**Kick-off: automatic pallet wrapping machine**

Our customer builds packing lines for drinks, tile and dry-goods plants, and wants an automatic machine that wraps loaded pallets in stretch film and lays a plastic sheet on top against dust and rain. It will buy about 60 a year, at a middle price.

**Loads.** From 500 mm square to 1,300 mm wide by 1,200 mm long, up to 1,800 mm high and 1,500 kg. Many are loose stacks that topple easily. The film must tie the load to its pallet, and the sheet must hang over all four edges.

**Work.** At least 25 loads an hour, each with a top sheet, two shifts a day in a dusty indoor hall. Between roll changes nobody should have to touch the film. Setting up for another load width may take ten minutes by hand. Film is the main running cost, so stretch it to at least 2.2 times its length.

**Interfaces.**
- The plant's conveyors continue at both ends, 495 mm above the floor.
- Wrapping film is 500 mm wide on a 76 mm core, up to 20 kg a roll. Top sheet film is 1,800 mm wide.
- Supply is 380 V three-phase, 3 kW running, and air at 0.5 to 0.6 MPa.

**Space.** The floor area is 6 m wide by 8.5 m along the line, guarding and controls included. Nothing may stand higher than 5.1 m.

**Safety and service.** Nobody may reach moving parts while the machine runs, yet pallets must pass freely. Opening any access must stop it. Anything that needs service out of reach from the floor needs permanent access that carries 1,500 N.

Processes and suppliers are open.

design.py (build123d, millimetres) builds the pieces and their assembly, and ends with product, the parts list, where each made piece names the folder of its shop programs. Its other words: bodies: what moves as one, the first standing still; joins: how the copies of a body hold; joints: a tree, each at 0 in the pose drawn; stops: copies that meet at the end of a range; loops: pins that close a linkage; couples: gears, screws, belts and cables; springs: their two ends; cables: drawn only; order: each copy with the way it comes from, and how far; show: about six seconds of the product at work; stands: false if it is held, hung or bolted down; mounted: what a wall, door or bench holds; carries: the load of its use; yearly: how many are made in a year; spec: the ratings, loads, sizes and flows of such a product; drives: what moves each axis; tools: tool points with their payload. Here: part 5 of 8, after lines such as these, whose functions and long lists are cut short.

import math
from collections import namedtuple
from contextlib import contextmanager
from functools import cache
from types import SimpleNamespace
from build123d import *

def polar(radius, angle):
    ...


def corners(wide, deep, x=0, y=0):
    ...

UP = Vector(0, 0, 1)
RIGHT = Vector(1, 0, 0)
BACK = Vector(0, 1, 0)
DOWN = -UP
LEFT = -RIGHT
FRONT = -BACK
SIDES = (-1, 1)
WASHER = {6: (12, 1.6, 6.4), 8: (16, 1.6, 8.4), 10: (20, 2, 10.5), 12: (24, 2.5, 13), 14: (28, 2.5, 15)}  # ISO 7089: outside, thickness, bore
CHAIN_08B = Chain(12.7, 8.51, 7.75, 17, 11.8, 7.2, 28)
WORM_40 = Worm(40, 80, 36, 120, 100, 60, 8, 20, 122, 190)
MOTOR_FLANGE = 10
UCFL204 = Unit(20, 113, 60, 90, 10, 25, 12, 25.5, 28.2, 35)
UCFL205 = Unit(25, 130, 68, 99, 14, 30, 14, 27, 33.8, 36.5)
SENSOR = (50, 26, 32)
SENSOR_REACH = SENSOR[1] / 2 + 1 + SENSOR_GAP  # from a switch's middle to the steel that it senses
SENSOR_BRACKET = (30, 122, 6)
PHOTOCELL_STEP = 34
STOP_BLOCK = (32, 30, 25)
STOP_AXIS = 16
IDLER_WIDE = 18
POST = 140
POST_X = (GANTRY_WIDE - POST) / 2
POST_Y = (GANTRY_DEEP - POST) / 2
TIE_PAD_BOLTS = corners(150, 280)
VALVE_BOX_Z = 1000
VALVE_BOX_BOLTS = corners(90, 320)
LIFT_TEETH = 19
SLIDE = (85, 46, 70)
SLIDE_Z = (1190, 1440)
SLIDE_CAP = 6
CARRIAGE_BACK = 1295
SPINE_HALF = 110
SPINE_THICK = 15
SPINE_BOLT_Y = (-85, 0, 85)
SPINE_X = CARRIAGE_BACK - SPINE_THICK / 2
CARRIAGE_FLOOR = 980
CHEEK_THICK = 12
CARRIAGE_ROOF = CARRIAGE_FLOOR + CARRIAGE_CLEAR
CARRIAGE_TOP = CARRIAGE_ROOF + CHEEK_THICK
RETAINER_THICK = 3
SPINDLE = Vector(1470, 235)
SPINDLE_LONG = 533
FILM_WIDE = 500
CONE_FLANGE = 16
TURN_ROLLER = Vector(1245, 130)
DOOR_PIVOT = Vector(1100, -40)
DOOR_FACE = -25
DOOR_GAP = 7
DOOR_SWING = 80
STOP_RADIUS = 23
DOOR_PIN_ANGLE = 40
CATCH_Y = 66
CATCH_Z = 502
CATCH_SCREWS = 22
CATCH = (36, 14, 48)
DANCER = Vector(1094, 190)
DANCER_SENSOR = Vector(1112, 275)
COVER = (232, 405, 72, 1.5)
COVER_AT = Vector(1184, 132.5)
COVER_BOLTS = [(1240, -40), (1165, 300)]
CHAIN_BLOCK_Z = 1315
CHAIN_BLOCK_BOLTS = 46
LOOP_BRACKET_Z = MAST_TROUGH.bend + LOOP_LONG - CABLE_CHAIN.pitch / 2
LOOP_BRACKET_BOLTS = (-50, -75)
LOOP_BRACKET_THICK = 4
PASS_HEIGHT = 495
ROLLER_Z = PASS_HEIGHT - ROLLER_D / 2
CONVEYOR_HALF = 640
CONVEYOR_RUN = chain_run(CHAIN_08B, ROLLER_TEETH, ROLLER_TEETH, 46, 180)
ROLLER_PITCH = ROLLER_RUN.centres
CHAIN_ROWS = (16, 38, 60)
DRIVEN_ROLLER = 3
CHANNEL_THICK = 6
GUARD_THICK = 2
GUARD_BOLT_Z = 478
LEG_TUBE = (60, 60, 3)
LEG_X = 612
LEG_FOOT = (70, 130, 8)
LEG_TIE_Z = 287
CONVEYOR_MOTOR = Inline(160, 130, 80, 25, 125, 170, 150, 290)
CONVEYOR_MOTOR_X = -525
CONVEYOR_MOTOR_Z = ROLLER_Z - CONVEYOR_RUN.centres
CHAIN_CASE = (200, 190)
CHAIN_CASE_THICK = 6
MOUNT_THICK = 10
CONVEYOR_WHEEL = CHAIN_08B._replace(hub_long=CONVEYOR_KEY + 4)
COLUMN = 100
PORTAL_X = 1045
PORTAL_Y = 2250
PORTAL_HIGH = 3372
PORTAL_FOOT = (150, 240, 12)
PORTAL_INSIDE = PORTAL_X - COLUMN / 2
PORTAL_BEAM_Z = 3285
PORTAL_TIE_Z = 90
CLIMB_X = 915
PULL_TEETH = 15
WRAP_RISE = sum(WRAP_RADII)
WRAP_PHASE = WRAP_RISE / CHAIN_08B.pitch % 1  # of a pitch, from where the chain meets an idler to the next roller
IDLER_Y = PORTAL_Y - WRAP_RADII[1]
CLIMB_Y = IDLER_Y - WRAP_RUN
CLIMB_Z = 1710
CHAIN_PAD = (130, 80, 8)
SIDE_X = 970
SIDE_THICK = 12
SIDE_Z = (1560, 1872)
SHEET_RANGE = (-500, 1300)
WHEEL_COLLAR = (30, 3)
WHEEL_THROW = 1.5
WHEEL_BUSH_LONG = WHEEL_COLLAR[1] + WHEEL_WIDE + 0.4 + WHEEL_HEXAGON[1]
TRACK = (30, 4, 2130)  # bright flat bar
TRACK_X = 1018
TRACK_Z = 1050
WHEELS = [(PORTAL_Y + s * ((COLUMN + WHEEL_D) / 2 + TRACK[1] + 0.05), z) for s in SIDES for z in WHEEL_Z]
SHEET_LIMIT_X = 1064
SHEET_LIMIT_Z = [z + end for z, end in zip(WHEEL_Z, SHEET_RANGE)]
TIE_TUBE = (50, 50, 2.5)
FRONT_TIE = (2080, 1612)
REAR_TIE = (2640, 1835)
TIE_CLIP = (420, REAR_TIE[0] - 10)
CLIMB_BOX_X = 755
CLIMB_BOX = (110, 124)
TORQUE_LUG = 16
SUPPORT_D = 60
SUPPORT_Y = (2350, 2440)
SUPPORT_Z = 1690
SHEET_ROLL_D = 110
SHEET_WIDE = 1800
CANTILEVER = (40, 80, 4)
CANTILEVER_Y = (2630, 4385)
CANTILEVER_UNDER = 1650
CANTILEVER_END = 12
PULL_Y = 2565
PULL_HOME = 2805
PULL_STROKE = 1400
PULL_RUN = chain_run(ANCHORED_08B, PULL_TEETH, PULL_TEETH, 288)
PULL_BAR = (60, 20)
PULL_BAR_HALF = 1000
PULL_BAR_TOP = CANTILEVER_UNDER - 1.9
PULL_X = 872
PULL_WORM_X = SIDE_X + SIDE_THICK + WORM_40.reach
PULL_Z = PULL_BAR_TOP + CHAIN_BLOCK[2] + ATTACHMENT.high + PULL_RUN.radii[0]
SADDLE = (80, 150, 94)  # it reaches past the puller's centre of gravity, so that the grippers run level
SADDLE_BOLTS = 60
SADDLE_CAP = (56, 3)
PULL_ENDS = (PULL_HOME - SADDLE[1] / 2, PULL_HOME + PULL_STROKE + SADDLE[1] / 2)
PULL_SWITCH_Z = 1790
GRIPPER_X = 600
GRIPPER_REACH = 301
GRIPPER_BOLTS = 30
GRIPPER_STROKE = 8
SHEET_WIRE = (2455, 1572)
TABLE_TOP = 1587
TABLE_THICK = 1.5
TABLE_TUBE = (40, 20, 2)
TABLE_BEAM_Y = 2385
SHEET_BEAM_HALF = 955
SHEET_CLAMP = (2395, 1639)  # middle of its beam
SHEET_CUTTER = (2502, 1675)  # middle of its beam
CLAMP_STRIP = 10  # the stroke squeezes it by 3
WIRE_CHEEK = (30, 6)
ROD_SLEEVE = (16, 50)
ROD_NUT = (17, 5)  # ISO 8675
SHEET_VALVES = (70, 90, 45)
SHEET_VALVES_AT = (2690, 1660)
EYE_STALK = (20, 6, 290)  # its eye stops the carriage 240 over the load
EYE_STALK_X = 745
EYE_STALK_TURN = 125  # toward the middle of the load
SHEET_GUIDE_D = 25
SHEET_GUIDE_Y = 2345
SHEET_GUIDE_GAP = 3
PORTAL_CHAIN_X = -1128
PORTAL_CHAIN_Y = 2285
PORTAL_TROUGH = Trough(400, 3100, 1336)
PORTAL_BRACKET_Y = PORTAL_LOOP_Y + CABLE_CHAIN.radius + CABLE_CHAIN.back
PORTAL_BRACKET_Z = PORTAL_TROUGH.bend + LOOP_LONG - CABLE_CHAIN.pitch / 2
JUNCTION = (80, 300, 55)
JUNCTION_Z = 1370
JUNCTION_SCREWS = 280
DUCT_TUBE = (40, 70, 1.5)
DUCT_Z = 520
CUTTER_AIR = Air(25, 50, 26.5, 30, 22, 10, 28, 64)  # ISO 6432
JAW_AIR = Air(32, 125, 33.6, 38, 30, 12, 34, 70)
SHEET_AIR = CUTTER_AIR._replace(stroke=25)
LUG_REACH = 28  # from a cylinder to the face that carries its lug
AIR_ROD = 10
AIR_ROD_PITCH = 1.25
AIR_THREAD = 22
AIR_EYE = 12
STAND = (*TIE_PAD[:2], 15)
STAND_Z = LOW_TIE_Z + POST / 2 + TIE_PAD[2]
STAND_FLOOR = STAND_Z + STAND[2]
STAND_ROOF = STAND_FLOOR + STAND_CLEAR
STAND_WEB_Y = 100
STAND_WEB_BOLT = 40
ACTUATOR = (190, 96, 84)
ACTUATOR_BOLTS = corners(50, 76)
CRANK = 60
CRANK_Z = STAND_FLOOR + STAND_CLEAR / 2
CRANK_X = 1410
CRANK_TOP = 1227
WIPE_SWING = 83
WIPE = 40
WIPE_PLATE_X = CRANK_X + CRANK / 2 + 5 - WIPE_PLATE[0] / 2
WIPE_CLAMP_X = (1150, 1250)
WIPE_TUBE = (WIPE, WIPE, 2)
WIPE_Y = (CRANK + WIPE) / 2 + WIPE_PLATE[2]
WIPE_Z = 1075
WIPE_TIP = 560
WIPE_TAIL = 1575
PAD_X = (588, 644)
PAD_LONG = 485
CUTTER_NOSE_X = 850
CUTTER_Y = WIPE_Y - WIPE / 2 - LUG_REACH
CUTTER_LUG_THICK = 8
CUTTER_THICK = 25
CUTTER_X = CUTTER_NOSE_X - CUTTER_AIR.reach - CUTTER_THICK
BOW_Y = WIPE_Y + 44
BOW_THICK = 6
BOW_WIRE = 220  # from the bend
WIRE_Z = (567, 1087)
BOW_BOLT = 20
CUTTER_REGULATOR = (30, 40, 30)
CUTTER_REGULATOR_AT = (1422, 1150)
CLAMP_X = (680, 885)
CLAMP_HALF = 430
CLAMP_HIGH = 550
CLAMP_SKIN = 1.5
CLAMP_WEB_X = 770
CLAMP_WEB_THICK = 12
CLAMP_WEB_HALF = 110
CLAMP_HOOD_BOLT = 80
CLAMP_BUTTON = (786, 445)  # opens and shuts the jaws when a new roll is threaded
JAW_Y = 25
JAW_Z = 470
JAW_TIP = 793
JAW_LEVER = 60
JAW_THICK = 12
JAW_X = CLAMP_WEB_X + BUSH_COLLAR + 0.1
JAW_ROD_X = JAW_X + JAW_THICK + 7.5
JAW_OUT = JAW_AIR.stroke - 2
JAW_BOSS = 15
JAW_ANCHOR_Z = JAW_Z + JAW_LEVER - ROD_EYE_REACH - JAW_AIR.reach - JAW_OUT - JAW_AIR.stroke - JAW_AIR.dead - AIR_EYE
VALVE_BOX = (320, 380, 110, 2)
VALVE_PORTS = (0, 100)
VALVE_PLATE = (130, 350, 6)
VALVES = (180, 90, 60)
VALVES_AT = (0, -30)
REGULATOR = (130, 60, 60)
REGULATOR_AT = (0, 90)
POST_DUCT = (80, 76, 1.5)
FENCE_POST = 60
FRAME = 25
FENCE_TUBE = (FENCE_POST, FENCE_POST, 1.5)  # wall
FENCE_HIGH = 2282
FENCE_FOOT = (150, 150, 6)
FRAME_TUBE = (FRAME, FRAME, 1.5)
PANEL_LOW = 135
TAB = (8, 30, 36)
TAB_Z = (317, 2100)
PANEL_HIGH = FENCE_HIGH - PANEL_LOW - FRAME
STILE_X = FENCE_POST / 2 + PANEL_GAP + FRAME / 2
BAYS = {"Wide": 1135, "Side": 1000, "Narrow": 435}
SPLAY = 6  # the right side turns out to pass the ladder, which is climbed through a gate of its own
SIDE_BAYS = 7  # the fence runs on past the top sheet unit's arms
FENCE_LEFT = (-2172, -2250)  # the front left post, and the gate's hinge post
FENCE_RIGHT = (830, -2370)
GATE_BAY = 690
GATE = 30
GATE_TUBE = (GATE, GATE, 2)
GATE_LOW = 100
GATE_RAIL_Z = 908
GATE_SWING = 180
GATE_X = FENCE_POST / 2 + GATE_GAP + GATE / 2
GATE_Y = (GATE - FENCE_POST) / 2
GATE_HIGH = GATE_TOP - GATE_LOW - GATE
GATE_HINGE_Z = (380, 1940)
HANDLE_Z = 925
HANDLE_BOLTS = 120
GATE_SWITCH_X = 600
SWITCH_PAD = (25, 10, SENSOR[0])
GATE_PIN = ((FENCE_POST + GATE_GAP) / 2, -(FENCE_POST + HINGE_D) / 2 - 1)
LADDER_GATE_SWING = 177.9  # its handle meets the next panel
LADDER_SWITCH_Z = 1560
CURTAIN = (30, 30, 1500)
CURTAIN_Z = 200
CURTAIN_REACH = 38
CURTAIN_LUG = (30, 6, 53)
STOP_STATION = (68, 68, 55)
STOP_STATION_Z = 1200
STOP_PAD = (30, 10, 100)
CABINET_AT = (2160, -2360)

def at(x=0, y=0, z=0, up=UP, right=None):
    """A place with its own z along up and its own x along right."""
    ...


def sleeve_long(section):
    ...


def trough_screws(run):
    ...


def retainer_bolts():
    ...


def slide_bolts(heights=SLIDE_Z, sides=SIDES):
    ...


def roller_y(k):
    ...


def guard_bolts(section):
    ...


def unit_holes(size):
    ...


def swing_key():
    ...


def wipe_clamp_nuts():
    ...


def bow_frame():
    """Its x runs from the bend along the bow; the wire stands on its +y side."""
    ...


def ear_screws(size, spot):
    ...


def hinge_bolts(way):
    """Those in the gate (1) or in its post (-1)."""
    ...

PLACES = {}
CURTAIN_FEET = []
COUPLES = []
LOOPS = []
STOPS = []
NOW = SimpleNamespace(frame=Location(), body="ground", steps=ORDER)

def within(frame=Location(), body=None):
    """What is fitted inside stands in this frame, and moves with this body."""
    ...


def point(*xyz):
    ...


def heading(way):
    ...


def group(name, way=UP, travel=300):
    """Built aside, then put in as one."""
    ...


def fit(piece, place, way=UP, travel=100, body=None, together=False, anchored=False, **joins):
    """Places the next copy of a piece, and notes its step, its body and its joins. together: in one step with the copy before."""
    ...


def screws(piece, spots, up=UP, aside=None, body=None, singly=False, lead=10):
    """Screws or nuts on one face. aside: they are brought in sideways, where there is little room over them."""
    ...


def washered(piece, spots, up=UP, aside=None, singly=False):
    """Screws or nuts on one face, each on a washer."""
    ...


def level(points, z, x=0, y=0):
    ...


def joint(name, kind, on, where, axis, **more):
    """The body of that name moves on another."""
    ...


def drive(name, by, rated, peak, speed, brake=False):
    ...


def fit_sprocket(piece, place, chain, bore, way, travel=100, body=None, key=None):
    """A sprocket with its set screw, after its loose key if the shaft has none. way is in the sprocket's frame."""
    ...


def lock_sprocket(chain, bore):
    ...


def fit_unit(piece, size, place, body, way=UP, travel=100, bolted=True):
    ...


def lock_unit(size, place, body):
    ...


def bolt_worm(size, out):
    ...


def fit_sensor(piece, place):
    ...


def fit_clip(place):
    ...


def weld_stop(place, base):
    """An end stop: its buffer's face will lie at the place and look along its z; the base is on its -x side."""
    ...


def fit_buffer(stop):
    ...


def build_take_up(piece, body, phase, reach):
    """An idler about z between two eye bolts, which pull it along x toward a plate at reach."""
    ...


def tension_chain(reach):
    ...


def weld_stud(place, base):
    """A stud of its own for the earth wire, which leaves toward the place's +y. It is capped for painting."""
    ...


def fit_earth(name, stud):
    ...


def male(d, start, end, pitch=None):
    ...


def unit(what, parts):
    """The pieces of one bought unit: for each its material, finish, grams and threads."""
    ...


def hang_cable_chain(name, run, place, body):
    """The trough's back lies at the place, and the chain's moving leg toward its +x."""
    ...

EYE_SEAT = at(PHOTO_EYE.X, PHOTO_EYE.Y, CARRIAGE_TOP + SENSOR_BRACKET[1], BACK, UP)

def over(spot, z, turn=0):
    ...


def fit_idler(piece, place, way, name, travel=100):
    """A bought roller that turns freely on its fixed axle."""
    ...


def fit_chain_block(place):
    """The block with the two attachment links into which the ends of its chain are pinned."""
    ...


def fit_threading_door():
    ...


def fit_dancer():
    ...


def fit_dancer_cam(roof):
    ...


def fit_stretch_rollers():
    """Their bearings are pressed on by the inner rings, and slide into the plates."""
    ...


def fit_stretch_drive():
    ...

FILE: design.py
def fit_carriage():
    under = CARRIAGE_FLOOR - CHEEK_THICK
    with within(body="lift"):
        with group("film carriage", LEFT, 200):
            floor = fit("Carriage floor", Pos(0, 0, under))
            fit("Carriage spine", at(CARRIAGE_BACK - SPINE_THICK, 0, CARRIAGE_FLOOR, RIGHT))
            screws("Bolt M8x25", [(SPINE_X, y, under) for y in SPINE_BOLT_Y], DOWN)
            clamp = fit_chain_block(at(CARRIAGE_BACK, 0, CHAIN_BLOCK_Z, RIGHT))
            screws("Bolt M8x25", [(CARRIAGE_BACK - SPINE_THICK, s * CHAIN_BLOCK_BOLTS / 2, CHAIN_BLOCK_Z) for s in SIDES], LEFT)
            fit("Cable loop bracket", Pos(0, 0, LOOP_BRACKET_Z), FRONT)
            screws("Bolt M6x16", [(CARRIAGE_BACK - SPINE_THICK - LOOP_BRACKET_THICK, y, LOOP_BRACKET_Z) for y in LOOP_BRACKET_BOLTS], LEFT)
            pin = fit("Stop pin", over(DOOR_PIVOT + polar(STOP_RADIUS, DOOR_PIN_ANGLE), under), press=floor)
            fit("Pivot bush", at(DANCER.X, DANCER.Y, CARRIAGE_FLOOR, DOWN), press=floor)
            fit_stretch_rollers()
            fit("Bearing retainer", Pos(0, 0, under - RETAINER_THICK), DOWN)
            screws("Bolt M8x25", level(retainer_bolts(), under - RETAINER_THICK), DOWN)
            fit_idler("Turning roller", over(TURN_ROLLER, CARRIAGE_FLOOR), UP, "turning roller")
            door = fit_threading_door()
            screws("Bolt M6x20", [(p.X, p.Y, under) for p in (TURN_ROLLER, DOOR_PIVOT)], DOWN)
            fit_dancer()
            with group("carriage roof", UP, 100):
                roof = fit("Carriage roof", Pos(0, 0, CARRIAGE_ROOF))
                fit("Sensor bracket", EYE_SEAT * Pos(0, 0, -SENSOR_BRACKET[2]), weld=roof)
                fit_earth("film carriage", weld_stud(at(1100, 285, CARRIAGE_ROOF, DOWN, LEFT), roof))
            fit("Pivot bush", at(DANCER.X, DANCER.Y, CARRIAGE_TOP, DOWN), press=roof)
            screws("Bolt M8x25", [(SPINE_X, y, CARRIAGE_TOP) for y in SPINE_BOLT_Y])
            screws("Bolt M6x20", [(p.X, p.Y, CARRIAGE_TOP) for p in (TURN_ROLLER, DOOR_PIVOT)])
            with within(over(DOOR_PIVOT, CARRIAGE_FLOOR + DOOR_GAP) * at(DOOR_FACE, CATCH_Y, CATCH_Z, LEFT, FRONT), "threading door"):
                catch = fit("Door catch", Pos())
                screws("Cap screw M4x20", [(s * CATCH_SCREWS / 2, 0, CATCH[1]) for s in SIDES])
            fit_dancer_cam(roof)
            fit_stretch_drive()
            fit_sensor("Photo eye", EYE_SEAT)
            for x, y in COVER_BOLTS:
                fit("Cover spacer", at(x, y, CARRIAGE_TOP))
            fit("Carriage cover", at(COVER_AT.X, COVER_AT.Y, CARRIAGE_TOP + COVER[2], DOWN))
            fit("Cover grommet", over(DANCER_SENSOR, CARRIAGE_TOP + COVER[2]))
            screws("Bolt M8x80", level(COVER_BOLTS, CARRIAGE_TOP + COVER[2]))
        slides = []
        for s in SIDES:
            for z in SLIDE_Z:
                slides.append(fit("Slide block", at(CARRIAGE_BACK, s * (SPINE_HALF - SLIDE[1]), z, FRONT * s),
                    [BACK * (25 * s), RIGHT * 250]))
                fit("Slide cap", at(CARRIAGE_BACK + SLIDE[0], s * (SPINE_HALF - SLIDE[1] / 2), z, RIGHT, DOWN * s), RIGHT, 30)
        screws("Bolt M8x100", [(CARRIAGE_BACK + SLIDE[0] + SLIDE_CAP, y, z) for y, z in slide_bolts()], RIGHT)
        with within(over(SPINDLE, CARRIAGE_FLOOR)):
            fit("Film spindle", Pos(), BACK)
            screws("Bolt M10x25", [(0, 0, -CHEEK_THICK)], DOWN)
            with within(body="film roll"):  # its weight on the lower cone brakes it
                cone = fit("Spindle cone", Pos(), UP, 600)
                roll = fit("Film roll", Pos(0, 0, CONE_FLANGE), UP, 600, rests=cone)
                fit("Spindle cone", at(0, 0, FILM_WIDE + 2 * CONE_FLANGE, DOWN), rests=roll)
            fit("Spindle washer", Pos(0, 0, SPINDLE_LONG))
            fit("Spindle knob", Pos(0, 0, SPINDLE_LONG + 3))
            joint("film roll", "hinge", "lift", (0, 0, 0), UP)
    joint("threading door", "hinge", "lift", (DOOR_PIVOT.X, DOOR_PIVOT.Y, CARRIAGE_FLOOR), UP, range=[0, DOOR_SWING],
        holds_by=[catch, roof])
    STOPS.extend({"joint": "threading door", "at": end, "between": [door, pin]} for end in (0, DOOR_SWING))
    return clamp, slides[2:]


CONVEYOR_SEAT = at(CONVEYOR_MOTOR_X, roller_y(DRIVEN_ROLLER), CONVEYOR_MOTOR_Z, RIGHT, DOWN)
JACK_SEAT = Pos(CONVEYOR_MOTOR_X + MOTOR_FLANGE / 2, roller_y(DRIVEN_ROLLER - 0.5), CONVEYOR_MOTOR_Z)


def section_frame(section):
    return Pos(0, section.start, 0) * Rot(0, 0, section.turn)


def photocell_seat(side, y):
    """It looks across the rollers at the pallet's blocks."""
    return at(side * (CONVEYOR_HALF + CHANNEL_THICK + PHOTOCELL_STEP + SENSOR_BRACKET[0] / 2), y, PASS_HEIGHT + 30, BACK * side, UP)


def weld_conveyor_frame(section):
    web, y = -CONVEYOR_HALF - CHANNEL_THICK, roller_y(DRIVEN_ROLLER)
    with group(f"{section.name.lower()} conveyor frame", [UP * 200, FRONT * 3000]):
        middle, ties = Pos(0, section.rollers * ROLLER_PITCH / 2, 0), []
        left = fit(f"{section.name} conveyor channel", middle)
        for station in section.legs:
            leg = fit("Conveyor leg", at(-LEG_X, station, LEG_FOOT[2]), DOWN, weld=left)
            tie = fit("Conveyor tie", at(LEG_TUBE[0] / 2 - LEG_X, station, LEG_TIE_Z, RIGHT), RIGHT, weld=leg)
            ties.append(fit("Conveyor leg", at(LEG_X, station, LEG_FOOT[2]), RIGHT, weld=tie))
            for s, post in zip(SIDES, (leg, ties[-1])):
                fit("Conveyor foot", at(s * LEG_X, station), DOWN, weld=post, anchored=True)
        right = fit(f"{section.name} conveyor channel", middle * Rot(0, 0, 180), weld=ties)
        for side, station in section.photocells:
            fit("Photocell bracket", photocell_seat(side, station) * Pos(0, 0, -SENSOR_BRACKET[2]), RIGHT * side,
                weld=right if side > 0 else left)
        cheek = fit("Chain case cheek", at(web - CHAIN_CASE_THICK, y, CONVEYOR_MOTOR_Z, RIGHT), LEFT, weld=left)
        x = (web + CONVEYOR_MOTOR_X - MOUNT_THICK) / 2
        walls = [fit("Chain case wall", at(x, y + s * (CHAIN_CASE[0] / 2 - CHAIN_CASE_THICK), CONVEYOR_MOTOR_Z, BACK * s), RIGHT,
            weld=cheek) for s in SIDES]
        mount = fit("Conveyor motor mount", at(CONVEYOR_MOTOR_X - MOUNT_THICK, y, CONVEYOR_MOTOR_Z, RIGHT), RIGHT, weld=walls)
        fit("Stop block", JACK_SEAT * Pos(0, 0, CHAIN_CASE[1] / 2), weld=mount)
        side = -1 if section.turn else 1
        fit_earth(f"{section.name.lower()} conveyor",
            weld_stud(at(side * (LEG_X + LEG_TUBE[0] / 2), section.legs[-1], 120, RIGHT * side, FRONT * side),
            ties[-1] if side > 0 else leg))


def lay_conveyor(section):
    name, web = f"{section.name.lower()} conveyor", CONVEYOR_HALF + CHANNEL_THICK
    roller = lambda k: f"{section.name.lower()} roller {k + 1}"
    with within(section_frame(section)):
        weld_conveyor_frame(section)
        shells = [fit_idler("Drive roller" if k == DRIVEN_ROLLER else "Conveyor roller", at(-CONVEYOR_HALF, roller_y(k), ROLLER_Z, RIGHT),
            UP, roller(k)) for k in range(section.rollers)]
        for s in SIDES:
            screws("Bolt M10x20", [(s * web, roller_y(k), ROLLER_Z) for k in range(section.rollers)], RIGHT * s, lead=90)
        for k in range(section.rollers - 1):
            chain = fit("Roller chain loop", at(CHAIN_ROWS[k % 2] - CONVEYOR_HALF, roller_y(k), ROLLER_Z, RIGHT), "threaded")
            led, leader = (k, k + 1) if k < DRIVEN_ROLLER else (k + 1, k)
            COUPLES.append({"follows": roller(led), "drive": roller(leader), "between": [shells[led], shells[leader]], "belt": chain})
        loop = at(CHAIN_ROWS[2] - CONVEYOR_HALF, roller_y(DRIVEN_ROLLER), ROLLER_Z, RIGHT, DOWN)
        with group(name + " gearmotor", [RIGHT * 100, DOWN * 150]):
            case = fit("Conveyor gearmotor", CONVEYOR_SEAT)
            shaft = fit("Conveyor gearmotor shaft", CONVEYOR_SEAT * Rot(0, 0, CONVEYOR_RUN.phase), body=name, together=True)
            wheel = fit_sprocket("Conveyor sprocket", loop * Pos(CONVEYOR_RUN.centres, 0) * Rot(0, 0, CONVEYOR_RUN.phase),
                CONVEYOR_WHEEL, CONVEYOR_MOTOR.shaft, DOWN, body=name)
        with within(CONVEYOR_SEAT):
            bolts = corners(CONVEYOR_MOTOR.holes, CONVEYOR_MOTOR.holes)
            screws("Bolt M8x35", level(bolts, MOTOR_FLANGE), aside=lambda spot: BACK * spot[1])
            washered("Lock nut M8", level(bolts, -MOUNT_THICK), DOWN, RIGHT * 200)
            joint(name, "hinge", "ground", (0, 0, 0), UP)
        COUPLES.append({"follows": roller(DRIVEN_ROLLER), "drive": name, "between": [shells[DRIVEN_ROLLER], wheel],
            "belt": fit("Conveyor drive chain", loop, "threaded")})
        fit("Nut M8", JACK_SEAT * Pos(0, 0, CHAIN_CASE[1] / 2 + STOP_BLOCK[2]), UP, 150)
        fit("Bolt M8x60", JACK_SEAT * Pos(0, 0, CONVEYOR_MOTOR.flange / 2 + 60), UP, 200)  # it jacks the motor down its slots
        drive(name, [case, shaft], 117, 233, 336)  # 5.1 N m x 30 x 0.92 x 50 / 60; 14.1 m/min at 60 Hz
        fit(f"{section.name} chain guard", Pos())
        washered("Bolt M6x10", [(-web - GUARD_THICK, y, GUARD_BOLT_Z) for y in guard_bolts(section)], LEFT)
        for photocell in section.photocells:
            fit_sensor("Photocell", photocell_seat(*photocell))
    return shells


CLIMB_SEAT = at(CLIMB_BOX_X, CLIMB_Y, CLIMB_Z, RIGHT)
PULL_SWITCHES = [at(SIDE_X, y + t * SENSOR_REACH, PULL_SWITCH_Z, LEFT, UP * t) for t, y in zip(SIDES, PULL_ENDS)]
PULL_MOTOR = at(SIDE_X + SIDE_THICK, PULL_Y, PULL_Z, RIGHT, UP)
STALK_SEAT = Pos(EYE_STALK_X, FRONT_TIE[0], FRONT_TIE[1] - TIE_TUBE[1] / 2 - EYE_STALK[2]) * Rot(0, 0, EYE_STALK_TURN)
SHEET_EYE_SEAT = STALK_SEAT * at(0, -EYE_STALK[1] / 2, SENSOR[0] / 2, FRONT, UP)
SHEET_VALVE_SEAT = at(-SIDE_X - SIDE_THICK, *SHEET_VALVES_AT, LEFT, FRONT)


def erect_portal():
    outside = PORTAL_X + COLUMN / 2
    with group("portal", BACK):
        top = fit("Portal beam", at(-PORTAL_INSIDE, PORTAL_Y, PORTAL_BEAM_Z, RIGHT))
        columns = [fit("Portal column", at(s * PORTAL_X, PORTAL_Y, PORTAL_FOOT[2], UP, RIGHT * s), RIGHT * s, weld=top) for s in SIDES]
        tie = fit("Portal beam", at(-PORTAL_INSIDE, PORTAL_Y, PORTAL_TIE_Z, RIGHT), FRONT, 200, weld=columns)
        stops = []
        for s, column in zip(SIDES, columns):
            fit("Portal foot", at(s * PORTAL_X, PORTAL_Y), DOWN, weld=column, anchored=True)
            for beam, z, t in ((top, PORTAL_BEAM_Z, -1), (top, PORTAL_BEAM_Z, 1), (tie, PORTAL_TIE_Z, -1)):
                fit("Chain pad", at(s * CLIMB_X, PORTAL_Y, z + t * COLUMN / 2, UP * t), UP * t, 20, weld=beam)
            for t in SIDES:
                fit("Wheel track", at(s * TRACK_X, PORTAL_Y + t * (COLUMN + TRACK[1]) / 2, TRACK_Z), BACK * t, weld=column)  # stitched
            x = s * (PORTAL_INSIDE - STOP_AXIS)
            stops += [weld_stop(at(x, PORTAL_Y, z + end, DOWN * t, LEFT * s), column) for t, z, end in zip(SIDES, SIDE_Z, SHEET_RANGE)]
        for z in trough_screws(PORTAL_TROUGH):
            fit("Cable chain lug", at(-outside, PORTAL_CHAIN_Y - 6, z, LEFT), LEFT, weld=columns[0])
        fit("Portal duct", at(outside, PORTAL_Y, DUCT_Z, RIGHT), RIGHT, weld=columns[1])
        fit_earth("portal", weld_stud(at(outside, PORTAL_Y + 18, JUNCTION_Z - 260, RIGHT), columns[1]))
    buffers = [fit_buffer(stop) for stop in stops]
    for s, column in zip(SIDES, columns):
        fit("Portal plug", at(s * PORTAL_X, PORTAL_Y, PORTAL_HIGH), press=column)
    fit("Duct grommet", at(outside + JUNCTION[2] / 2, PORTAL_Y, DUCT_Z + DUCT_TUBE[1] / 2))
    fit("Junction box", at(outside, PORTAL_Y, JUNCTION_Z, RIGHT), RIGHT)
    screws("Cap screw M4x8", [(outside + 3, PORTAL_Y, JUNCTION_Z + s * JUNCTION_SCREWS / 2) for s in SIDES], RIGHT)
    plates, wheels, idlers = fit_sheet_carriage()
    for end, buffer, switch in zip(SHEET_RANGE, buffers[2:], SHEET_LIMIT_Z):
        STOPS.append({"joint": "sheet lift", "at": end, "between": [plates[1], buffer]})
        fit_sensor("Limit switch", at(SHEET_LIMIT_X, PORTAL_Y + COLUMN / 2, switch, BACK, UP))
    hang_climbing_chains(wheels, idlers)
    hang_cable_chain("Portal", PORTAL_TROUGH, at(PORTAL_CHAIN_X, PORTAL_CHAIN_Y, 0, UP, BACK), "sheet lift")


def hang_climbing_chains(wheels, idlers):
    """The shaft drives; nine teeth of each sprocket lie in its chain, and the idlers roll along the hanging runs."""
    for s, wheel in zip(SIDES[::-1], wheels[::-1]):
        chain = fit("Climbing chain", at(s * CLIMB_X, PORTAL_Y, CLIMB_Z), "threaded")
        wrap = {"belt": fit("Climbing chain wrap", at(s * CLIMB_X, CLIMB_Y, CLIMB_Z, RIGHT), "threaded", body="sheet lift"), "crossed": True}
        for t in SIDES[::-1]:
            name, idler = idlers[s, t]
            if s == t == 1:
                COUPLES.append({"follows": name, "drive": "sheet lift", "ratio": -360 / (PULL_TEETH * CHAIN_08B.pitch), "between": [idler, chain]})
                COUPLES.append({"follows": "climb shaft", "drive": name, "ratio": -PULL_TEETH / LIFT_TEETH, "between": [wheel, idler], **wrap})
            else:
                COUPLES.append({"follows": name, "drive": "climb shaft", "ratio": -LIFT_TEETH / PULL_TEETH, "between": [idler, wheel], **wrap})
    for t, z in zip(SIDES, (PORTAL_TIE_Z, PORTAL_BEAM_Z)):
        screws("Lock nut M12", [(s * CLIMB_X, PORTAL_Y, z + t * (COLUMN / 2 + CHAIN_PAD[2])) for s in SIDES], UP * t)


def fit_wrap_idler(s, t):
    name = f"{'upper' if t > 0 else 'lower'} {'right' if s > 0 else 'left'} climb idler"
    with within(at(s * CLIMB_X, IDLER_Y, CLIMB_Z + t * WRAP_RISE, RIGHT)):
        fit("Pull idler ring", Pos(0, 0, -IDLER_WIDE / 2), DOWN * s)
        idler = fit("Pull idler", Rot(0, 0, -t * WRAP_PHASE * 360 / PULL_TEETH), body=name, together=True)
        washered("Bolt M12x40", [(0, 0, -s * IDLER_WIDE / 2)], DOWN * s)
        joint(name, "hinge", "sheet lift", (0, 0, 0), UP)
    return name, idler


def sheet_cylinder_seats(beam):
    """The two cylinders from which a beam hangs; those of the cutter stand with their rods out."""
    (y, z), cutter = beam, beam is SHEET_CUTTER
    nose = z + TABLE_TUBE[0] / 2 + ROD_SLEEVE[1] + ROD_NUT[1] + SHEET_AIR.reach + cutter * SHEET_AIR.stroke
    return [at(s * (SIDE_X - LUG_REACH), y, nose, DOWN, LEFT if cutter else RIGHT) for s in SIDES]


def hang_sheet_beam(name, beam, way):
    (y, z), cutter = beam, beam is SHEET_CUTTER
    out, rods = Pos(0, 0, cutter * SHEET_AIR.stroke), []
    for s, seat in zip(SIDES, sheet_cylinder_seats(beam)):
        from_above = [DOWN * 80, LEFT * 300 * s, UP * 400]
        pair = [fit("Sheet cylinder", seat, UP, 150), fit("Sheet cylinder rod", seat * out, body=name, together=True)]
        rods.append(pair[1])
        fit("Ring nut", seat * Pos(0, 0, CUTTER_LUG_THICK), from_above)
        fit("Rod nut", seat * out * Pos(0, 0, SHEET_AIR.reach), from_above, body=name)
    with group(name, way), within(body=name):  # the rods are screwed into its sleeves
        tube = fit("Sheet beam", at(-SHEET_BEAM_HALF, y, z, RIGHT, UP))
        for s, rod in zip(SIDES, rods):
            fit("Rod sleeve", at(s * (SIDE_X - LUG_REACH), y, z + TABLE_TUBE[0] / 2), weld=tube, glue=rod)  # thread lock
        if cutter:
            for s in SIDES:
                fit("Wire cheek", at(s * SHEET_BEAM_HALF - (s < 0) * WIRE_CHEEK[1], 0, 0, RIGHT), RIGHT * s, weld=tube)
            for s in SIDES:
                fit("Wire insulator", at(s * SHEET_BEAM_HALF, *SHEET_WIRE, LEFT * s), LEFT * s)
        else:
            fit("Clamp strip", at(-SHEET_WIDE / 2, y, z - (TABLE_TUBE[0] + CLAMP_STRIP) / 2, RIGHT), DOWN, glue=tube)
    joint(name, "slide", "sheet lift", seat.position, UP if cutter else DOWN, range=[0, SHEET_AIR.stroke],
        **({"after": {"sheet pull": PULL_STROKE}} if cutter else {}))
    drive(name, pair, 340, 490, 100)  # two cylinders, by their rod sides


def bearing_seats(y, z):
    return [at(s * SIDE_X, y, z, LEFT * s, UP) for s in SIDES]


def fit_pull_shaft():
    """The shaft is pushed in from the right, through its bearings and sprockets."""
    name = "pull shaft"
    for seat in bearing_seats(PULL_Y, PULL_Z):
        fit_unit("Bearing unit 20", UCFL204, seat, name)
    hubs = [at(s * PULL_X, PULL_Y, PULL_Z, LEFT * s, UP) for s in SIDES]
    wheels = [fit("Pull sprocket", hub, body=name) for hub in hubs]
    fit("Pull shaft", at(0, PULL_Y, PULL_Z, RIGHT, UP), RIGHT, 2 * SIDE_X + 100, name)
    for hub, wheel, seat in zip(hubs, wheels, bearing_seats(PULL_Y, PULL_Z)):
        with within(hub, name):
            fit("Key 6", Pos(0, 0, (CHAIN_08B.hub_long - CHAIN_08B.tooth) / 2), RIGHT, 10)
            NOW.steps[-1]["aside"] = {wheel: heading(UP * 40)}
            lock_sprocket(CHAIN_08B, UCFL204.bore)
        lock_unit(UCFL204, seat, name)
    fit("Key 6", at(PULL_WORM_X, PULL_Y, PULL_Z, RIGHT, UP), UP, 10, name)
    case = fit("Pull gearmotor", PULL_MOTOR, RIGHT, 150)
    drive("sheet pull", [case, fit("Pull gearmotor output", PULL_MOTOR, body=name, together=True)], 880, 1700, 215)  # 27 N m on 15 teeth; 68 rpm
    with within(PULL_MOTOR):
        bolt_worm(WORM_40, lambda spot: RIGHT * 2 * spot[0])
    joint(name, "hinge", "sheet lift", (0, PULL_Y, PULL_Z), RIGHT)
    return wheels


def fit_climb_shaft():
    """The shaft is lowered between the side plates with its gearmotor, sprockets and bearings on it."""
    name, lug = "climb shaft", (CLIMB_BOX_X + CLIMB_BOX[0] / 2, FRONT_TIE[0])
    with group(name, [UP * 1, FRONT * 30, UP * 500]):
        fit("Climb shaft", at(0, CLIMB_Y, CLIMB_Z, RIGHT), body=name)
        fit("Climb key", CLIMB_SEAT * Pos(0, 0, CLIMB_BOX[0] / 2), BACK, 10, name)
        case = fit("Climb gearmotor", CLIMB_SEAT, RIGHT, 300)
        drive("sheet lift", [case, fit("Climb gearmotor output", CLIMB_SEAT, body=name, together=True)], 5200, 10000, 93, brake=True)  # 200 N m on 19 teeth; 23.3 rpm
        wheels = [fit_sprocket("Lift sprocket", at(s * CLIMB_X, CLIMB_Y, CLIMB_Z, LEFT * s), CHAIN_08B, UCFL205.bore, DOWN, 250, name,
            "Hoist key") for s in SIDES]
        for seat in bearing_seats(CLIMB_Y, CLIMB_Z):
            fit_unit("Bearing unit 25", UCFL205, seat, name, DOWN, 200, bolted=False)
            lock_unit(UCFL205, seat, name)
    for s, seat in zip(SIDES, bearing_seats(CLIMB_Y, CLIMB_Z)):
        with within(seat):  # bolted from outside, for the sprocket stands in a driver's way
            for x, y, _ in unit_holes(UCFL205):
                screws("Bolt M14x45", [(x, y, -SIDE_THICK)], DOWN)
                for piece, z in (("Washer M14", 0), ("Nut M14", WASHER[14][1])):
                    fit(piece, Pos(x, y, UCFL205.flange + z), [UP * 20, FRONT * 60 * s])
    screws("Bolt M10x80", [(*lug, FRONT_TIE[1] + TIE_TUBE[1] / 2 + TORQUE_LUG)])
    washered("Lock nut M10", [(*lug, FRONT_TIE[1] - TIE_TUBE[1] / 2)], DOWN)
    joint(name, "hinge", "sheet lift", (0, CLIMB_Y, CLIMB_Z), RIGHT)
    return wheels


def fit_puller(wheels, buffers):
    middle, far = SIDE_X - CANTILEVER[0] / 2, PULL_Y + PULL_RUN.centres
    joint("sheet pull", "slide", "sheet lift", (0, PULL_HOME, PULL_Z), BACK, range=[0, PULL_STROKE])
    for seat in PULL_SWITCHES:
        fit_sensor("Limit switch", seat)
    with within(Pos(0, PULL_HOME, PULL_BAR_TOP), "sheet pull"):
        with group("puller", [BACK * 100, DOWN * 300]):
            bar = fit("Puller bar", at(-PULL_BAR_HALF, 0, -PULL_BAR[1] / 2, RIGHT))
            for s in SIDES:
                fit("Puller outrigger", at(s * GRIPPER_X, -PULL_BAR[0] / 2, -PULL_BAR[1] / 2, FRONT), FRONT, weld=bar)
            clamps = [fit_chain_block(at(s * PULL_X)) for s in SIDES]
            washered("Bolt M8x30", [(s * PULL_X + t * CHAIN_BLOCK_BOLTS / 2, 0, -PULL_BAR[1]) for s in SIDES for t in SIDES], DOWN)
            for s, name in zip(SIDES, ("left sheet grip", "right sheet grip")):
                place = at(s * GRIPPER_X, -GRIPPER_REACH, -PULL_BAR[1])
                drive(name, [fit("Sheet gripper", place, DOWN), fit("Sheet gripper piston", place, body=name, together=True)], 90, 115, 80)
                joint(name, "slide", "sheet pull", place.position, DOWN, range=[0, GRIPPER_STROKE])
            screws("Bolt M6x30", [(s * GRIPPER_X + t * GRIPPER_BOLTS / 2, -GRIPPER_REACH, 0) for s in SIDES for t in SIDES])
    for s, name, wheel in zip(SIDES, ("left pull idler", "right pull idler"), wheels):
        loop, reach = at(s * PULL_X, PULL_Y, PULL_Z, RIGHT), CANTILEVER_Y[1] - far
        with within(loop * Pos(PULL_RUN.centres, 0)):
            with group(name, [LEFT * 40, BACK * 150]):
                idler = build_take_up("Pull idler", name, PULL_RUN.phase, reach)
            tension_chain(reach + CANTILEVER_END)
        chain = fit("Pull chain", loop, "threaded")
        joint(name, "hinge", "sheet lift", (s * PULL_X, far, PULL_Z), RIGHT)
        COUPLES.append({"follows": name, "drive": "pull shaft", "between": [idler, wheel], "belt": chain})
    # The shaft drives, and the blocks ride on the straight runs of the chains
    COUPLES.append({"follows": "pull shaft", "drive": "sheet pull", "ratio": 360 / (PULL_TEETH * CHAIN_08B.pitch),
        "between": [wheel, clamps[1]], "belt": chain})
    with within(Pos(0, PULL_HOME, PULL_BAR_TOP), "sheet pull"):
        for s in SIDES:
            saddle = fit("Puller saddle", at(s * middle, 0, 0, DOWN))
            fit("Saddle cap", at(s * middle, 0, SADDLE[2]))
        bolts = [(s * middle + t * SADDLE_BOLTS / 2, 0) for s in SIDES for t in SIDES]
        screws("Bolt M8x130", level(bolts, SADDLE[2] + SADDLE_CAP[1]))
        washered("Lock nut M8", level(bolts, -PULL_BAR[1]), DOWN)
    STOPS.extend({"joint": "sheet pull", "at": end, "between": [saddle, buffer]} for end, buffer in zip((0, PULL_STROKE), buffers))


def fit_sheet_carriage():
    joint("sheet lift", "slide", "ground", (0, PORTAL_Y, CLIMB_Z), UP, range=SHEET_RANGE)
    outside = SIDE_X + SIDE_THICK
    with within(body="sheet lift"):
        with group("sheet carriage", BACK, 400):
            with group("sheet carriage frame"):
                left = fit("Sheet side plate", at(-outside, 0, 0, RIGHT))
                under = TABLE_TOP - TABLE_THICK
                spots = {"Torque tie": FRONT_TIE, "Sheet tie": REAR_TIE,
                    "Table beam": (TABLE_BEAM_Y, under - TABLE_TUBE[1] / 2),
                         "Sheet guide": (SHEET_GUIDE_Y, TABLE_TOP + SHEET_GUIDE_GAP + SHEET_GUIDE_D / 2)}
                ties = [fit(piece, at(-SIDE_X, *spot, RIGHT), RIGHT, weld=left) for piece, spot in spots.items()]
                fit("Tie sleeve", at(CLIMB_BOX_X + CLIMB_BOX[0] / 2, FRONT_TIE[0], FRONT_TIE[1] - TIE_TUBE[1] / 2), weld=ties[0])
                fit("Sheet table", at(0, 0, under), BACK, weld=ties[2])
                plates = left, fit("Sheet side plate", at(SIDE_X, 0, 0, RIGHT), RIGHT, weld=ties)
                stops = []
                for s, side in zip(SIDES, plates):
                    x, z = s * (SIDE_X - CANTILEVER[0] / 2), CANTILEVER_UNDER + CANTILEVER[1]
                    rail = fit("Cantilever", at(x, CANTILEVER_Y[0], z - CANTILEVER[1] / 2, BACK), LEFT * s, weld=side)
                    fit("Cantilever end", at(0, CANTILEVER_Y[1] + (s > 0) * CANTILEVER_END, 0, FRONT * s, RIGHT * s), BACK, weld=rail)
                    stops += [weld_stop(at(x, y, z + STOP_AXIS, FRONT * t, UP), rail) for t, y in zip(SIDES, PULL_ENDS)]
                    for t, beam in zip(SIDES, (SHEET_CLAMP, SHEET_CUTTER)):
                        fit("Idler boss", at(s * SIDE_X, IDLER_Y, CLIMB_Z + t * WRAP_RISE, LEFT * s), LEFT * s, weld=side)
                        fit("Cutter lug", at(*sheet_cylinder_seats(beam)[s > 0].position, DOWN, RIGHT * s), LEFT * s, weld=side)
                fit("Eye stalk", STALK_SEAT, DOWN, weld=ties[0])
                fit("Sensor bracket", PULL_SWITCHES[1] * Pos(0, 0, -SENSOR_BRACKET[2]), RIGHT, weld=rail)
                fit("Cable loop arm", at(-outside, PORTAL_BRACKET_Y + 3, PORTAL_BRACKET_Z, LEFT), LEFT, weld=left)
                fit_earth("sheet carriage", weld_stud(at(-600, REAR_TIE[0] - TIE_TUBE[0] / 2, REAR_TIE[1], FRONT, UP), ties[1]))
            buffers = [fit_buffer(stop) for stop in stops]
            idlers = {(s, t): fit_wrap_idler(s, t) for s in SIDES for t in SIDES}
            pulls, climbs = fit_pull_shaft(), fit_climb_shaft()
            hang_sheet_beam("sheet clamp", SHEET_CLAMP, [DOWN * 18, BACK * 70, DOWN * 300])
            hang_sheet_beam("sheet cutter", SHEET_CUTTER, DOWN)
            fit_idler("Support roller", at(-SIDE_X, SUPPORT_Y[0], SUPPORT_Z, RIGHT), [FRONT * 15, UP * 300], "support roller 1")
            with group("braked roller", [BACK * 8, UP * 300]):  # it keeps the film taut, and the roll from running on
                fit_idler("Support roller", at(-SIDE_X, SUPPORT_Y[1], SUPPORT_Z, RIGHT), UP, "support roller 2")
                for s in SIDES:
                    fit("Brake ring", at(s * SIDE_X, SUPPORT_Y[1], SUPPORT_Z, LEFT * s), RIGHT * s)
            for s in SIDES:
                screws("Bolt M8x25", [(s * outside, y, SUPPORT_Z) for y in SUPPORT_Y], RIGHT * s)
            fit_sensor("Photo eye", SHEET_EYE_SEAT)
            fit_clip(at(*TIE_CLIP, REAR_TIE[1] + TIE_TUBE[1] / 2, UP, BACK))
        with within(SHEET_VALVE_SEAT):
            fit_eared("Sheet valves", SHEET_VALVES, (0, 0), 0)
        for k, (s, (y, z)) in enumerate((s, spot) for s in SIDES for spot in WHEELS):
            seat = at(s * outside, y, z, RIGHT * s, UP)
            fit("Guide wheel bush", seat, BACK if y > PORTAL_Y else FRONT, 40)
            fit("Guide wheel", seat * Pos(0, 0, WHEEL_COLLAR[1] + 0.2), body=f"guide wheel {k + 1}", together=True)
            fit("Wheel screw", seat * Pos(WHEEL_THROW, 0, WHEEL_BUSH_LONG), RIGHT * s)
            joint(f"guide wheel {k + 1}", "hinge", "sheet lift", (s * outside, y, z), RIGHT)
        y, rise = sum(SUPPORT_Y) / 2, math.sqrt((SUPPORT_D + SHEET_ROLL_D) ** 2 - (SUPPORT_Y[1] - SUPPORT_Y[0]) ** 2) / 2
        fit("Sheet roll", at(-SHEET_WIDE / 2, y, SUPPORT_Z + rise, RIGHT), UP, 300, "sheet roll")
        joint("sheet roll", "slide", "sheet lift", (0, y, SUPPORT_Z + rise), UP, range=[0, 300], loose=True)  # it also turns on its rollers
        fit_puller(pulls, buffers[2:])
    return plates, climbs, idlers

ACTUATOR_SEAT = Pos(POST_X, 0, STAND_ROOF + STAND[2])
CUTTER_SEAT = at(CUTTER_NOSE_X, CUTTER_Y, WIPE_Z, LEFT)
REGULATOR_SEAT = at(CUTTER_REGULATOR_AT[0], -CRANK / 2, CUTTER_REGULATOR_AT[1], FRONT)
BUTTON_SEAT = at(CLAMP_BUTTON[0], -CLAMP_HALF, CLAMP_BUTTON[1], FRONT)
VALVE_SEAT = at(POST_X, POST_Y - POST / 2, VALVE_BOX_Z, FRONT)


def fit_cutter():
    with group("wipe arm", BACK, 60):
        arm = fit("Wipe arm", at(WIPE_TIP, WIPE_Y, WIPE_Z, RIGHT))
        fit("Cutter lug", CUTTER_SEAT, FRONT, weld=arm)
        cylinder = fit("Cutter cylinder", CUTTER_SEAT, RIGHT)
        drive("cutter", [cylinder, fit("Cutter cylinder rod", CUTTER_SEAT, body="cutter", together=True)], 200, 295, 200)
        fit("Ring nut", CUTTER_SEAT * Pos(0, 0, CUTTER_LUG_THICK), LEFT)
        with within(body="cutter"):
            fit("Cutter slide", at(CUTTER_X, 0, WIPE_Z, RIGHT), LEFT, 300)
            fit("Hot wire bow", Pos(), BACK)
            screws("Bolt M6x20", [(CUTTER_X + CUTTER_THICK / 2, BOW_Y + BOW_THICK, WIPE_Z + s * BOW_BOLT) for s in SIDES], BACK)
            with within(bow_frame()):
                for z in WIRE_Z:
                    fit("Wire insulator", at(BOW_WIRE, 0, z, BACK), BACK, 40)
        for x in PAD_X:
            rod = fit("Wipe rod", at(x, WIPE_Y, WIPE_Z + WIPE / 2 - WIPE_TUBE[2], DOWN), DOWN)
            fit("Wipe pad", at(x, WIPE_Y, WIPE_Z - WIPE / 2 - 5, DOWN), DOWN, PAD_LONG + 20, glue=rod)
        screws("Bolt M8x20", [(x, WIPE_Y, WIPE_Z + WIPE / 2) for x in PAD_X])
        for x, way in ((WIPE_TIP, LEFT), (WIPE_TAIL, RIGHT)):
            fit("Wipe plug", at(x, WIPE_Y, WIPE_Z, way), way, 30, press=arm)
    joint("cutter", "slide", "wipe arm", CUTTER_SEAT.position, LEFT, range=[0, CUTTER_AIR.stroke])


def fit_wipe_arm():
    lower, upper = Pos(POST_X, 0, STAND_FLOOR), at(POST_X, 0, STAND_ROOF, DOWN)
    with group("wipe unit", [UP * 400, LEFT * 300]):
        base = fit("Stand base", at(POST_X, 0, STAND_Z))
        fit("Stand web", at(POST_X, STAND_WEB_Y, STAND_FLOOR), weld=base)
        fit_unit("Bearing unit 25", UCFL205, lower, "wipe arm")
        with group("crank"), within(body="wipe arm"):
            crank = fit("Wipe crank", at(CRANK_X, 0, CRANK_Z, RIGHT, UP))
            upright = fit("Wipe upright", at(CRANK_X, 0, CRANK_Z), weld=crank)
            fit("Wipe clamp plate", at(WIPE_PLATE_X, CRANK / 2, WIPE_Z, BACK), BACK, weld=upright)
            fit("Swing shaft", lower, UP, 150, weld=crank)
        with group("stand roof"):
            fit("Stand roof", at(POST_X, 0, STAND_ROOF))
            fit_unit("Bearing unit 25", UCFL205, upper * Rot(0, 0, 180), "wipe arm")
        washered("Bolt M10x30", [(POST_X + s * STAND_WEB_BOLT, STAND_WEB_Y, STAND_ROOF + STAND[2]) for s in SIDES])
        for seat in (lower, upper * Rot(0, 0, 180)):
            lock_unit(UCFL205, seat, "wipe arm")
        fit("Key 8", lower * Pos(0, 0, swing_key()), RIGHT, 10, "wipe arm")
        case = fit("Swing actuator", ACTUATOR_SEAT)
        drive("wipe arm", [case, fit("Swing actuator pinion", ACTUATOR_SEAT, body="wipe arm", together=True)], 17, 21, 40)
        with within(ACTUATOR_SEAT):
            fit("Actuator lid", Pos(0, 0, ACTUATOR[2]))
            screws("Bolt M8x100", level(ACTUATOR_BOLTS, ACTUATOR[2] + 5))
        with within(body="wipe arm"):
            fit("Upright plug", at(CRANK_X, 0, CRANK_TOP), press=upright)
            fit_cutter()
            for x in WIPE_CLAMP_X:
                fit("Wipe u bolt", at(x, WIPE_Y + WIPE / 2, WIPE_Z, FRONT, UP), BACK)
            screws("Lock nut M8", [(x, CRANK / 2, z) for x, z in wipe_clamp_nuts()], FRONT)
            with within(REGULATOR_SEAT):
                fit_eared("Cutter regulator", CUTTER_REGULATOR, (0, 0), 0)
    screws("Bolt M10x25", level(TIE_PAD_BOLTS, STAND_FLOOR, POST_X), singly=True)
    joint("wipe arm", "hinge", "ground", (POST_X, 0, CRANK_Z), UP, range=[0, WIPE_SWING])


def jaw_cylinder_seat(s):
    return at(JAW_ROD_X, s * (JAW_Y + JAW_LEVER), JAW_ANCHOR_Z + AIR_EYE + JAW_AIR.dead + JAW_AIR.stroke, UP, RIGHT * s)


def fit_clamp():
    with group("film clamp", RIGHT):
        base = fit("Clamp base", Pos(), anchored=True)
        web = fit("Clamp web", at(CLAMP_WEB_X - CLAMP_WEB_THICK, 0, 0, RIGHT), weld=base)
        fit("Clamp boss", at(CLAMP_WEB_X + JAW_BOSS / 2, 10 - CLAMP_WEB_HALF, JAW_ANCHOR_Z, BACK), RIGHT, weld=web)
        for s, name in zip(SIDES, ("front jaw", "rear jaw")):
            seat, y = jaw_cylinder_seat(s), s * (JAW_Y + JAW_LEVER)
            with group(name, RIGHT), within(body=name):
                jaw = fit("Clamp jaw", at(JAW_X + (s < 0) * JAW_THICK, s * JAW_Y, JAW_Z, RIGHT * s, BACK * s))
                fit("Pivot bush", at(JAW_X, s * JAW_Y, JAW_Z, RIGHT), LEFT, press=jaw)
                fit("Jaw rubber", at(JAW_X + JAW_THICK / 2, 0, JAW_TIP - 118, BACK * s, UP), FRONT * s, glue=jaw)
            fit("Jaw pivot screw", at(CLAMP_WEB_X, s * JAW_Y, JAW_Z, RIGHT), RIGHT)
            with group(name + " cylinder", RIGHT):
                cylinder = fit("Jaw cylinder", seat, body=name + " cylinder")
                rod = fit("Jaw cylinder rod", seat * Pos(0, 0, JAW_OUT), body=name + " rod", together=True)
                fit("Rod eye", seat * Pos(0, 0, JAW_OUT + JAW_AIR.reach), body=name + " rod")
            fit("Cylinder pin screw", at(CLAMP_WEB_X + JAW_BOSS, y, JAW_ANCHOR_Z, RIGHT), RIGHT)
            fit("Cylinder pin screw", at(JAW_X + JAW_THICK, y, JAW_Z + JAW_LEVER, RIGHT), RIGHT, body=name)
            joint(name, "hinge", "ground", (JAW_X, s * JAW_Y, JAW_Z), LEFT * s, range=[0, 90])
            joint(name + " cylinder", "hinge", "ground", (JAW_ROD_X, y, JAW_ANCHOR_Z), RIGHT)
            joint(name + " rod", "slide", name + " cylinder", seat.position, UP)
            LOOPS.append({"between": [name + " rod", name], "at": point(JAW_ROD_X, y, JAW_Z + JAW_LEVER), "axis": heading(RIGHT)})
            drive(name, [cylinder, rod], 22, 29, 120)  # 402 N at 5 bar, less friction, on a lever of 60 mm
        with group("clamp hood", UP, 800):
            hood = fit("Clamp hood", Pos())
            for s, x in zip(SIDES, (CLAMP_X[0], CLAMP_X[1] - CLAMP_SKIN)):
                fit("Clamp side", at(x, 0, 0, RIGHT), RIGHT * s, weld=hood)
            fit("Clamp button", BUTTON_SEAT, FRONT)
            fit("Ring nut", BUTTON_SEAT * at(0, 0, -CLAMP_SKIN, DOWN), BACK)
        washered("Bolt M6x12", [(CLAMP_WEB_X - CLAMP_WEB_THICK / 2, s * CLAMP_HOOD_BOLT, CLAMP_HIGH) for s in SIDES])


def fit_eared(piece, size, spot, z):
    fit(piece, Pos(*spot, z), UP, 400)
    screws("Cap screw M4x8", level(ear_screws(size, spot), z + 3), aside=UP * 200)


def fit_valve_box():
    _, high, deep, thick = VALVE_BOX
    with within(VALVE_SEAT):
        with group("valve box"):
            box = fit("Valve box", Pos())
            for s in SIDES:
                fit("Clinch nut", at(0, s * (high / 2 - thick), deep - 8, FRONT * s), FRONT * s, 20, press=box)
            for x in VALVE_PORTS:
                fit("Valve grommet", at(x, -high / 2, POST_DUCT[1] / 2, FRONT), FRONT)
        fit("Valve plate", Pos(0, 0, thick), UP, 200)
        screws("Bolt M8x20", level(VALVE_BOX_BOLTS, thick + VALVE_PLATE[2]), aside=UP * 120)
        fit_eared("Valve terminal", VALVES, VALVES_AT, thick + VALVE_PLATE[2])
        fit_eared("Air regulator", REGULATOR, REGULATOR_AT, thick + VALVE_PLATE[2])
        fit("Valve box lid", at(0, 0, deep + 4, DOWN))
        for s in SIDES:
            screws("Cap screw M5x8", [(0, s * (high / 2 + thick), deep - 8)], BACK * s)


def bought_cylinder(piece, size, grams, *threads):
    body = ("stainless steel 304 and aluminium", "aluminium", grams, *threads)
    rod = ("stainless steel", "chrome", round(0.6 * grams),
        male(AIR_ROD, (0, 0, size.reach), (0, 0, size.reach + AIR_THREAD), AIR_ROD_PITCH))
    force = 0.6 * math.pi * size.bore**2 / 4
    return unit(f"cushioned air cylinder {size.bore} x {size.stroke} with fittings and reed switches, {force:.0f} N at 6 bar",
        {piece: body, piece + " rod": rod})


def stand_post(tabs, splayed=False, curtain=0, stop=False):
    """A post at the frame's origin; tabs: the turn of each bay that it carries, and 1 if that bay starts here or -1 if it ends here."""
    with group(f"fence post {len(PLACES.get('Fence post', [])) + 1}", [UP * 100, FRONT * 600]):
        post = weld_post(tabs, curtain)
        for z in TAB_Z if splayed else ():
            fit("Splayed tab", splay() * at(FENCE_POST / 2, (FRAME + TAB[0]) / 2, z, RIGHT), RIGHT, weld=post)
        if stop:
            fit("Stop pad", Pos(0, -(FENCE_POST + STOP_PAD[1]) / 2, STOP_STATION_Z - STOP_PAD[2] / 2), FRONT, weld=post)
        fit("Fence plug", Pos(0, 0, FENCE_HIGH), press=post)
    if stop:
        with within(at(0, -FENCE_POST / 2 - STOP_PAD[1], STOP_STATION_Z, FRONT)):
            fit_eared("Stop station", STOP_STATION, (0, 0), 0)
            fit("Emergency stop", Pos(0, 0, STOP_STATION[2]))


def weld_post(tabs, curtain=0, piece="Fence post"):
    """curtain: 1 or -1 for the lugs of a light curtain on its inside or its outside."""
    post = fit(piece, Pos(0, 0, FENCE_FOOT[2]))
    fit("Fence foot", Pos(), DOWN, weld=post, anchored=True)
    for turn, s in tabs:
        with within(Rot(0, 0, turn)):
            for k, z in enumerate(TAB_Z):
                fit("Fence tab", at(s * FENCE_POST / 2, (FRAME + TAB[0]) / 2, z, RIGHT * s), RIGHT * s, together=k > 0, weld=post)
    if curtain:
        for z in (CURTAIN_Z - CURTAIN_LUG[1] / 2, CURTAIN_Z + CURTAIN[2] + CURTAIN_LUG[1] / 2):
            fit("Curtain lug", at(0, curtain * FENCE_POST / 2, z, BACK * curtain), BACK * curtain, weld=post)
        CURTAIN_FEET.append(Vector(point(0, curtain * (FENCE_POST / 2 + CURTAIN_REACH), CURTAIN_Z)))
    return post


def hang_curtain(emitter, receiver):
    for piece, foot, other in (("Light curtain emitter", emitter, receiver), ("Light curtain receiver", receiver, emitter)):
        with within(at(*foot, UP, (other - foot).normalized())):
            fit(piece, Pos(), RIGHT)
            screws("Bolt M6x16", [(0, 0, -CURTAIN_LUG[1])], DOWN)
            screws("Bolt M6x16", [(0, 0, CURTAIN[2] + CURTAIN_LUG[1])])


def splay():
    root = Pos(FENCE_POST / 2, (FRAME + TAB[0]) / 2)
    return root * Rot(0, 0, -SPLAY) * root.inverse()


def weld_frame(stiles, rail, mesh, x0, x1, y, low, high, tube):
    first = fit(stiles[0], at(x0, y, low + high, DOWN, LEFT))
    rails = [fit(rail, at(x0, y, z, RIGHT, way), way, weld=first) for z, way in ((low, DOWN), (low + high, UP))]
    second = fit(stiles[1], at(x1, y, low), RIGHT, weld=rails)
    fit(mesh, Pos((x0 + x1) / 2, y - tube / 2, low + high / 2), FRONT, weld=rails)  # each wire is tacked
    return first, second


def hang_panel(bay):
    stiles = STILE_X, BAYS[bay] - STILE_X
    with group(f"fence panel {len(PLACES.get('Panel stile', [])) // 2 + 1}", FRONT, 60):
        weld_frame(["Panel stile"] * 2, f"{bay} panel rail", f"{bay} mesh", *stiles, 0, PANEL_LOW + FRAME / 2, PANEL_HIGH, FRAME)
    wall = FRAME / 2 - FRAME_TUBE[2]
    for piece, y in (("Panel sleeve", wall), ("Bolt M8x35", wall - sleeve_long(FRAME_TUBE))):
        screws(piece, [(x, y, z) for x in stiles for z in TAB_Z], FRONT)


def run_fence(frame, bays, curtain=0):
    """Bays from a post that stands already, anticlockwise round the machine; each with the turn at the post that ends it."""
    for bay, turn in bays:
        end = frame * Pos(BAYS[bay], 0)
        with within(end):
            stand_post([(0, -1)] + ([(turn, 1)] if turn in (0, 90) else []), turn == -SPLAY, curtain * (turn is None))
        with within(frame):
            hang_panel(bay)
        frame = end * (splay() if turn == -SPLAY else Rot(0, 0, turn or 0))
    return frame


FRONT_GATE = Pos(*FENCE_RIGHT)
FENCE_CORNER = FRONT_GATE * Pos(GATE_BAY + BAYS["Narrow"], 0) * Rot(0, 0, 90)
LADDER_GATE = FENCE_CORNER * Pos(BAYS["Side"], 0) * splay() * Pos(BAYS["Side"], 0)
REAR_RUN = ["Narrow", "Side", "Side", "Side", "Side"]
REAR_CORNER = LADDER_GATE * Pos(GATE_BAY + sum(BAYS[bay] for bay in REAR_RUN), 0) * Rot(0, 0, 90)
HEADER_SWITCH = at(GATE_SWITCH_X, SENSOR[1] / 2 + 1, FENCE_HIGH - FENCE_POST - SWITCH_PAD[1], DOWN, LEFT)
POST_SWITCH = at(GATE_BAY - FENCE_POST / 2 - SWITCH_PAD[1], SENSOR[1] / 2 + 1, LADDER_SWITCH_Z, LEFT, UP)


def hang_gate(name, at_ladder):
    """Each gate stops the machine when it opens. The one at the ladder has no header, so that one climbs from it into the cage."""
    seat, swing = (POST_SWITCH, LADDER_GATE_SWING) if at_ladder else (HEADER_SWITCH, GATE_SWING)
    with group(name + " frame", [UP * 100, FRONT * 800]):
        with group(name + " hinge post"):
            posts = [weld_post([(0, -1)] if at_ladder else [], int(not at_ladder), "Gate post")]
        with group(name + " latch post"), within(Pos(GATE_BAY, 0)):
            posts.append(weld_post([(0, 1)]))
            stop = fit("Fence tab", at(-FENCE_POST / 2, TAB[0] / 2, HANDLE_Z, LEFT), LEFT, weld=posts[1])
        base = posts[1] if at_ladder else fit("Gate header", at(FENCE_POST / 2, 0, FENCE_HIGH - FENCE_POST / 2, RIGHT), weld=posts)
        with within(seat):
            fit("Switch pad", at(-SENSOR[0] / 2, 0, -SWITCH_PAD[1] / 2, RIGHT), weld=base)
        for x, post in zip((0, GATE_BAY), posts):
            fit("Fence plug", Pos(x, 0, FENCE_HIGH), press=post)
    bolt_hinges("Gate hinge lower", -1, "Bolt M6x80", "Post sleeve", FENCE_TUBE)
    switch = fit_sensor("Gate switch", seat)
    with group(name, [UP * 20, RIGHT * 5, FRONT * 200]), within(body=name):
        stiles = weld_frame(["Gate stile", "Gate handle stile"], "Gate rail", "Gate mesh", GATE_X, GATE_BAY - GATE_X, GATE_Y,
            GATE_LOW + GATE / 2, GATE_HIGH, GATE)
        fit("Gate middle rail", at(GATE_X + GATE / 2, GATE_Y, GATE_RAIL_Z, RIGHT), BACK, weld=stiles)
        bolt_hinges("Gate hinge upper", 1, "Bolt M6x45", "Gate sleeve", GATE_TUBE)
        handle = fit("Gate handle", at(GATE_BAY - GATE_X, -FENCE_POST / 2, HANDLE_Z, FRONT, UP), FRONT)
        screws("Cap screw M6x14", [(GATE_BAY - GATE_X, GATE_TUBE[2] - FENCE_POST / 2, HANDLE_Z + s * HANDLE_BOLTS / 2) for s in SIDES],
            BACK, BACK * 60)
    joint(name, "hinge", "ground", (*GATE_PIN, 0), DOWN, range=[0, swing], holds_by=[switch, stiles[1] if at_ladder else "Gate rail-2"],
        lifts_off=True)
    STOPS.append({"joint": name, "at": 0, "between": [stiles[1], stop]})
    return handle


def bolt_hinges(piece, way, bolt, sleeve, tube):
    wall = tube[2] - FENCE_POST / 2
    for k, z in enumerate(GATE_HINGE_Z):
        fit(piece, Pos(*GATE_PIN, z), FRONT, together=k > 0)
    screws(bolt, [(x, -FENCE_POST / 2 - 4, z) for x, z in hinge_bolts(way)], FRONT)
    screws(sleeve, [(x, wall, z) for x, z in hinge_bolts(way)], BACK, lead=FENCE_POST)
    washered("Lock nut M6", [(x, wall + sleeve_long(tube), z) for x, z in hinge_bolts(way)], BACK)


def erect_fence():
    rear = Pos(FENCE_LEFT[0] + BAYS["Wide"], FENCE_LEFT[1] + SIDE_BAYS * BAYS["Side"]) * Rot(0, 0, 180)
    with within(rear):
        stand_post([(0, 1)], curtain=-1)
    run_fence(rear, [("Wide", 90), *[("Side", 0)] * (SIDE_BAYS - 1), ("Side", 90), ("Wide", None)], curtain=1)
    with within(FRONT_GATE):
        hang_gate("gate", False)
    bay = run_fence(FRONT_GATE * Pos(GATE_BAY, 0), [("Narrow", 90), ("Side", -SPLAY)])
    with within(LADDER_GATE):
        handle = hang_gate("ladder gate", True)
    with within(bay):
        hang_panel("Side")
    STOPS.append({"joint": "ladder gate", "at": LADDER_GATE_SWING, "between": [handle, f"Side mesh-{len(PLACES['Side mesh'])}"]})
    bay = run_fence(LADDER_GATE * Pos(GATE_BAY, 0), [(size, 0) for size in REAR_RUN[:-1]])
    with within(REAR_CORNER):
        stand_post([(-90, -1), (0, 1)], stop=True)
    with within(bay):
        hang_panel(REAR_RUN[-1])
    run_fence(REAR_CORNER, [("Side", None)], curtain=-1)
    rear_left, front_left, front_right, rear_right = CURTAIN_FEET
    hang_curtain(front_left, front_right)
    hang_curtain(rear_left, rear_right)


CABINET = Pos(*CABINET_AT)
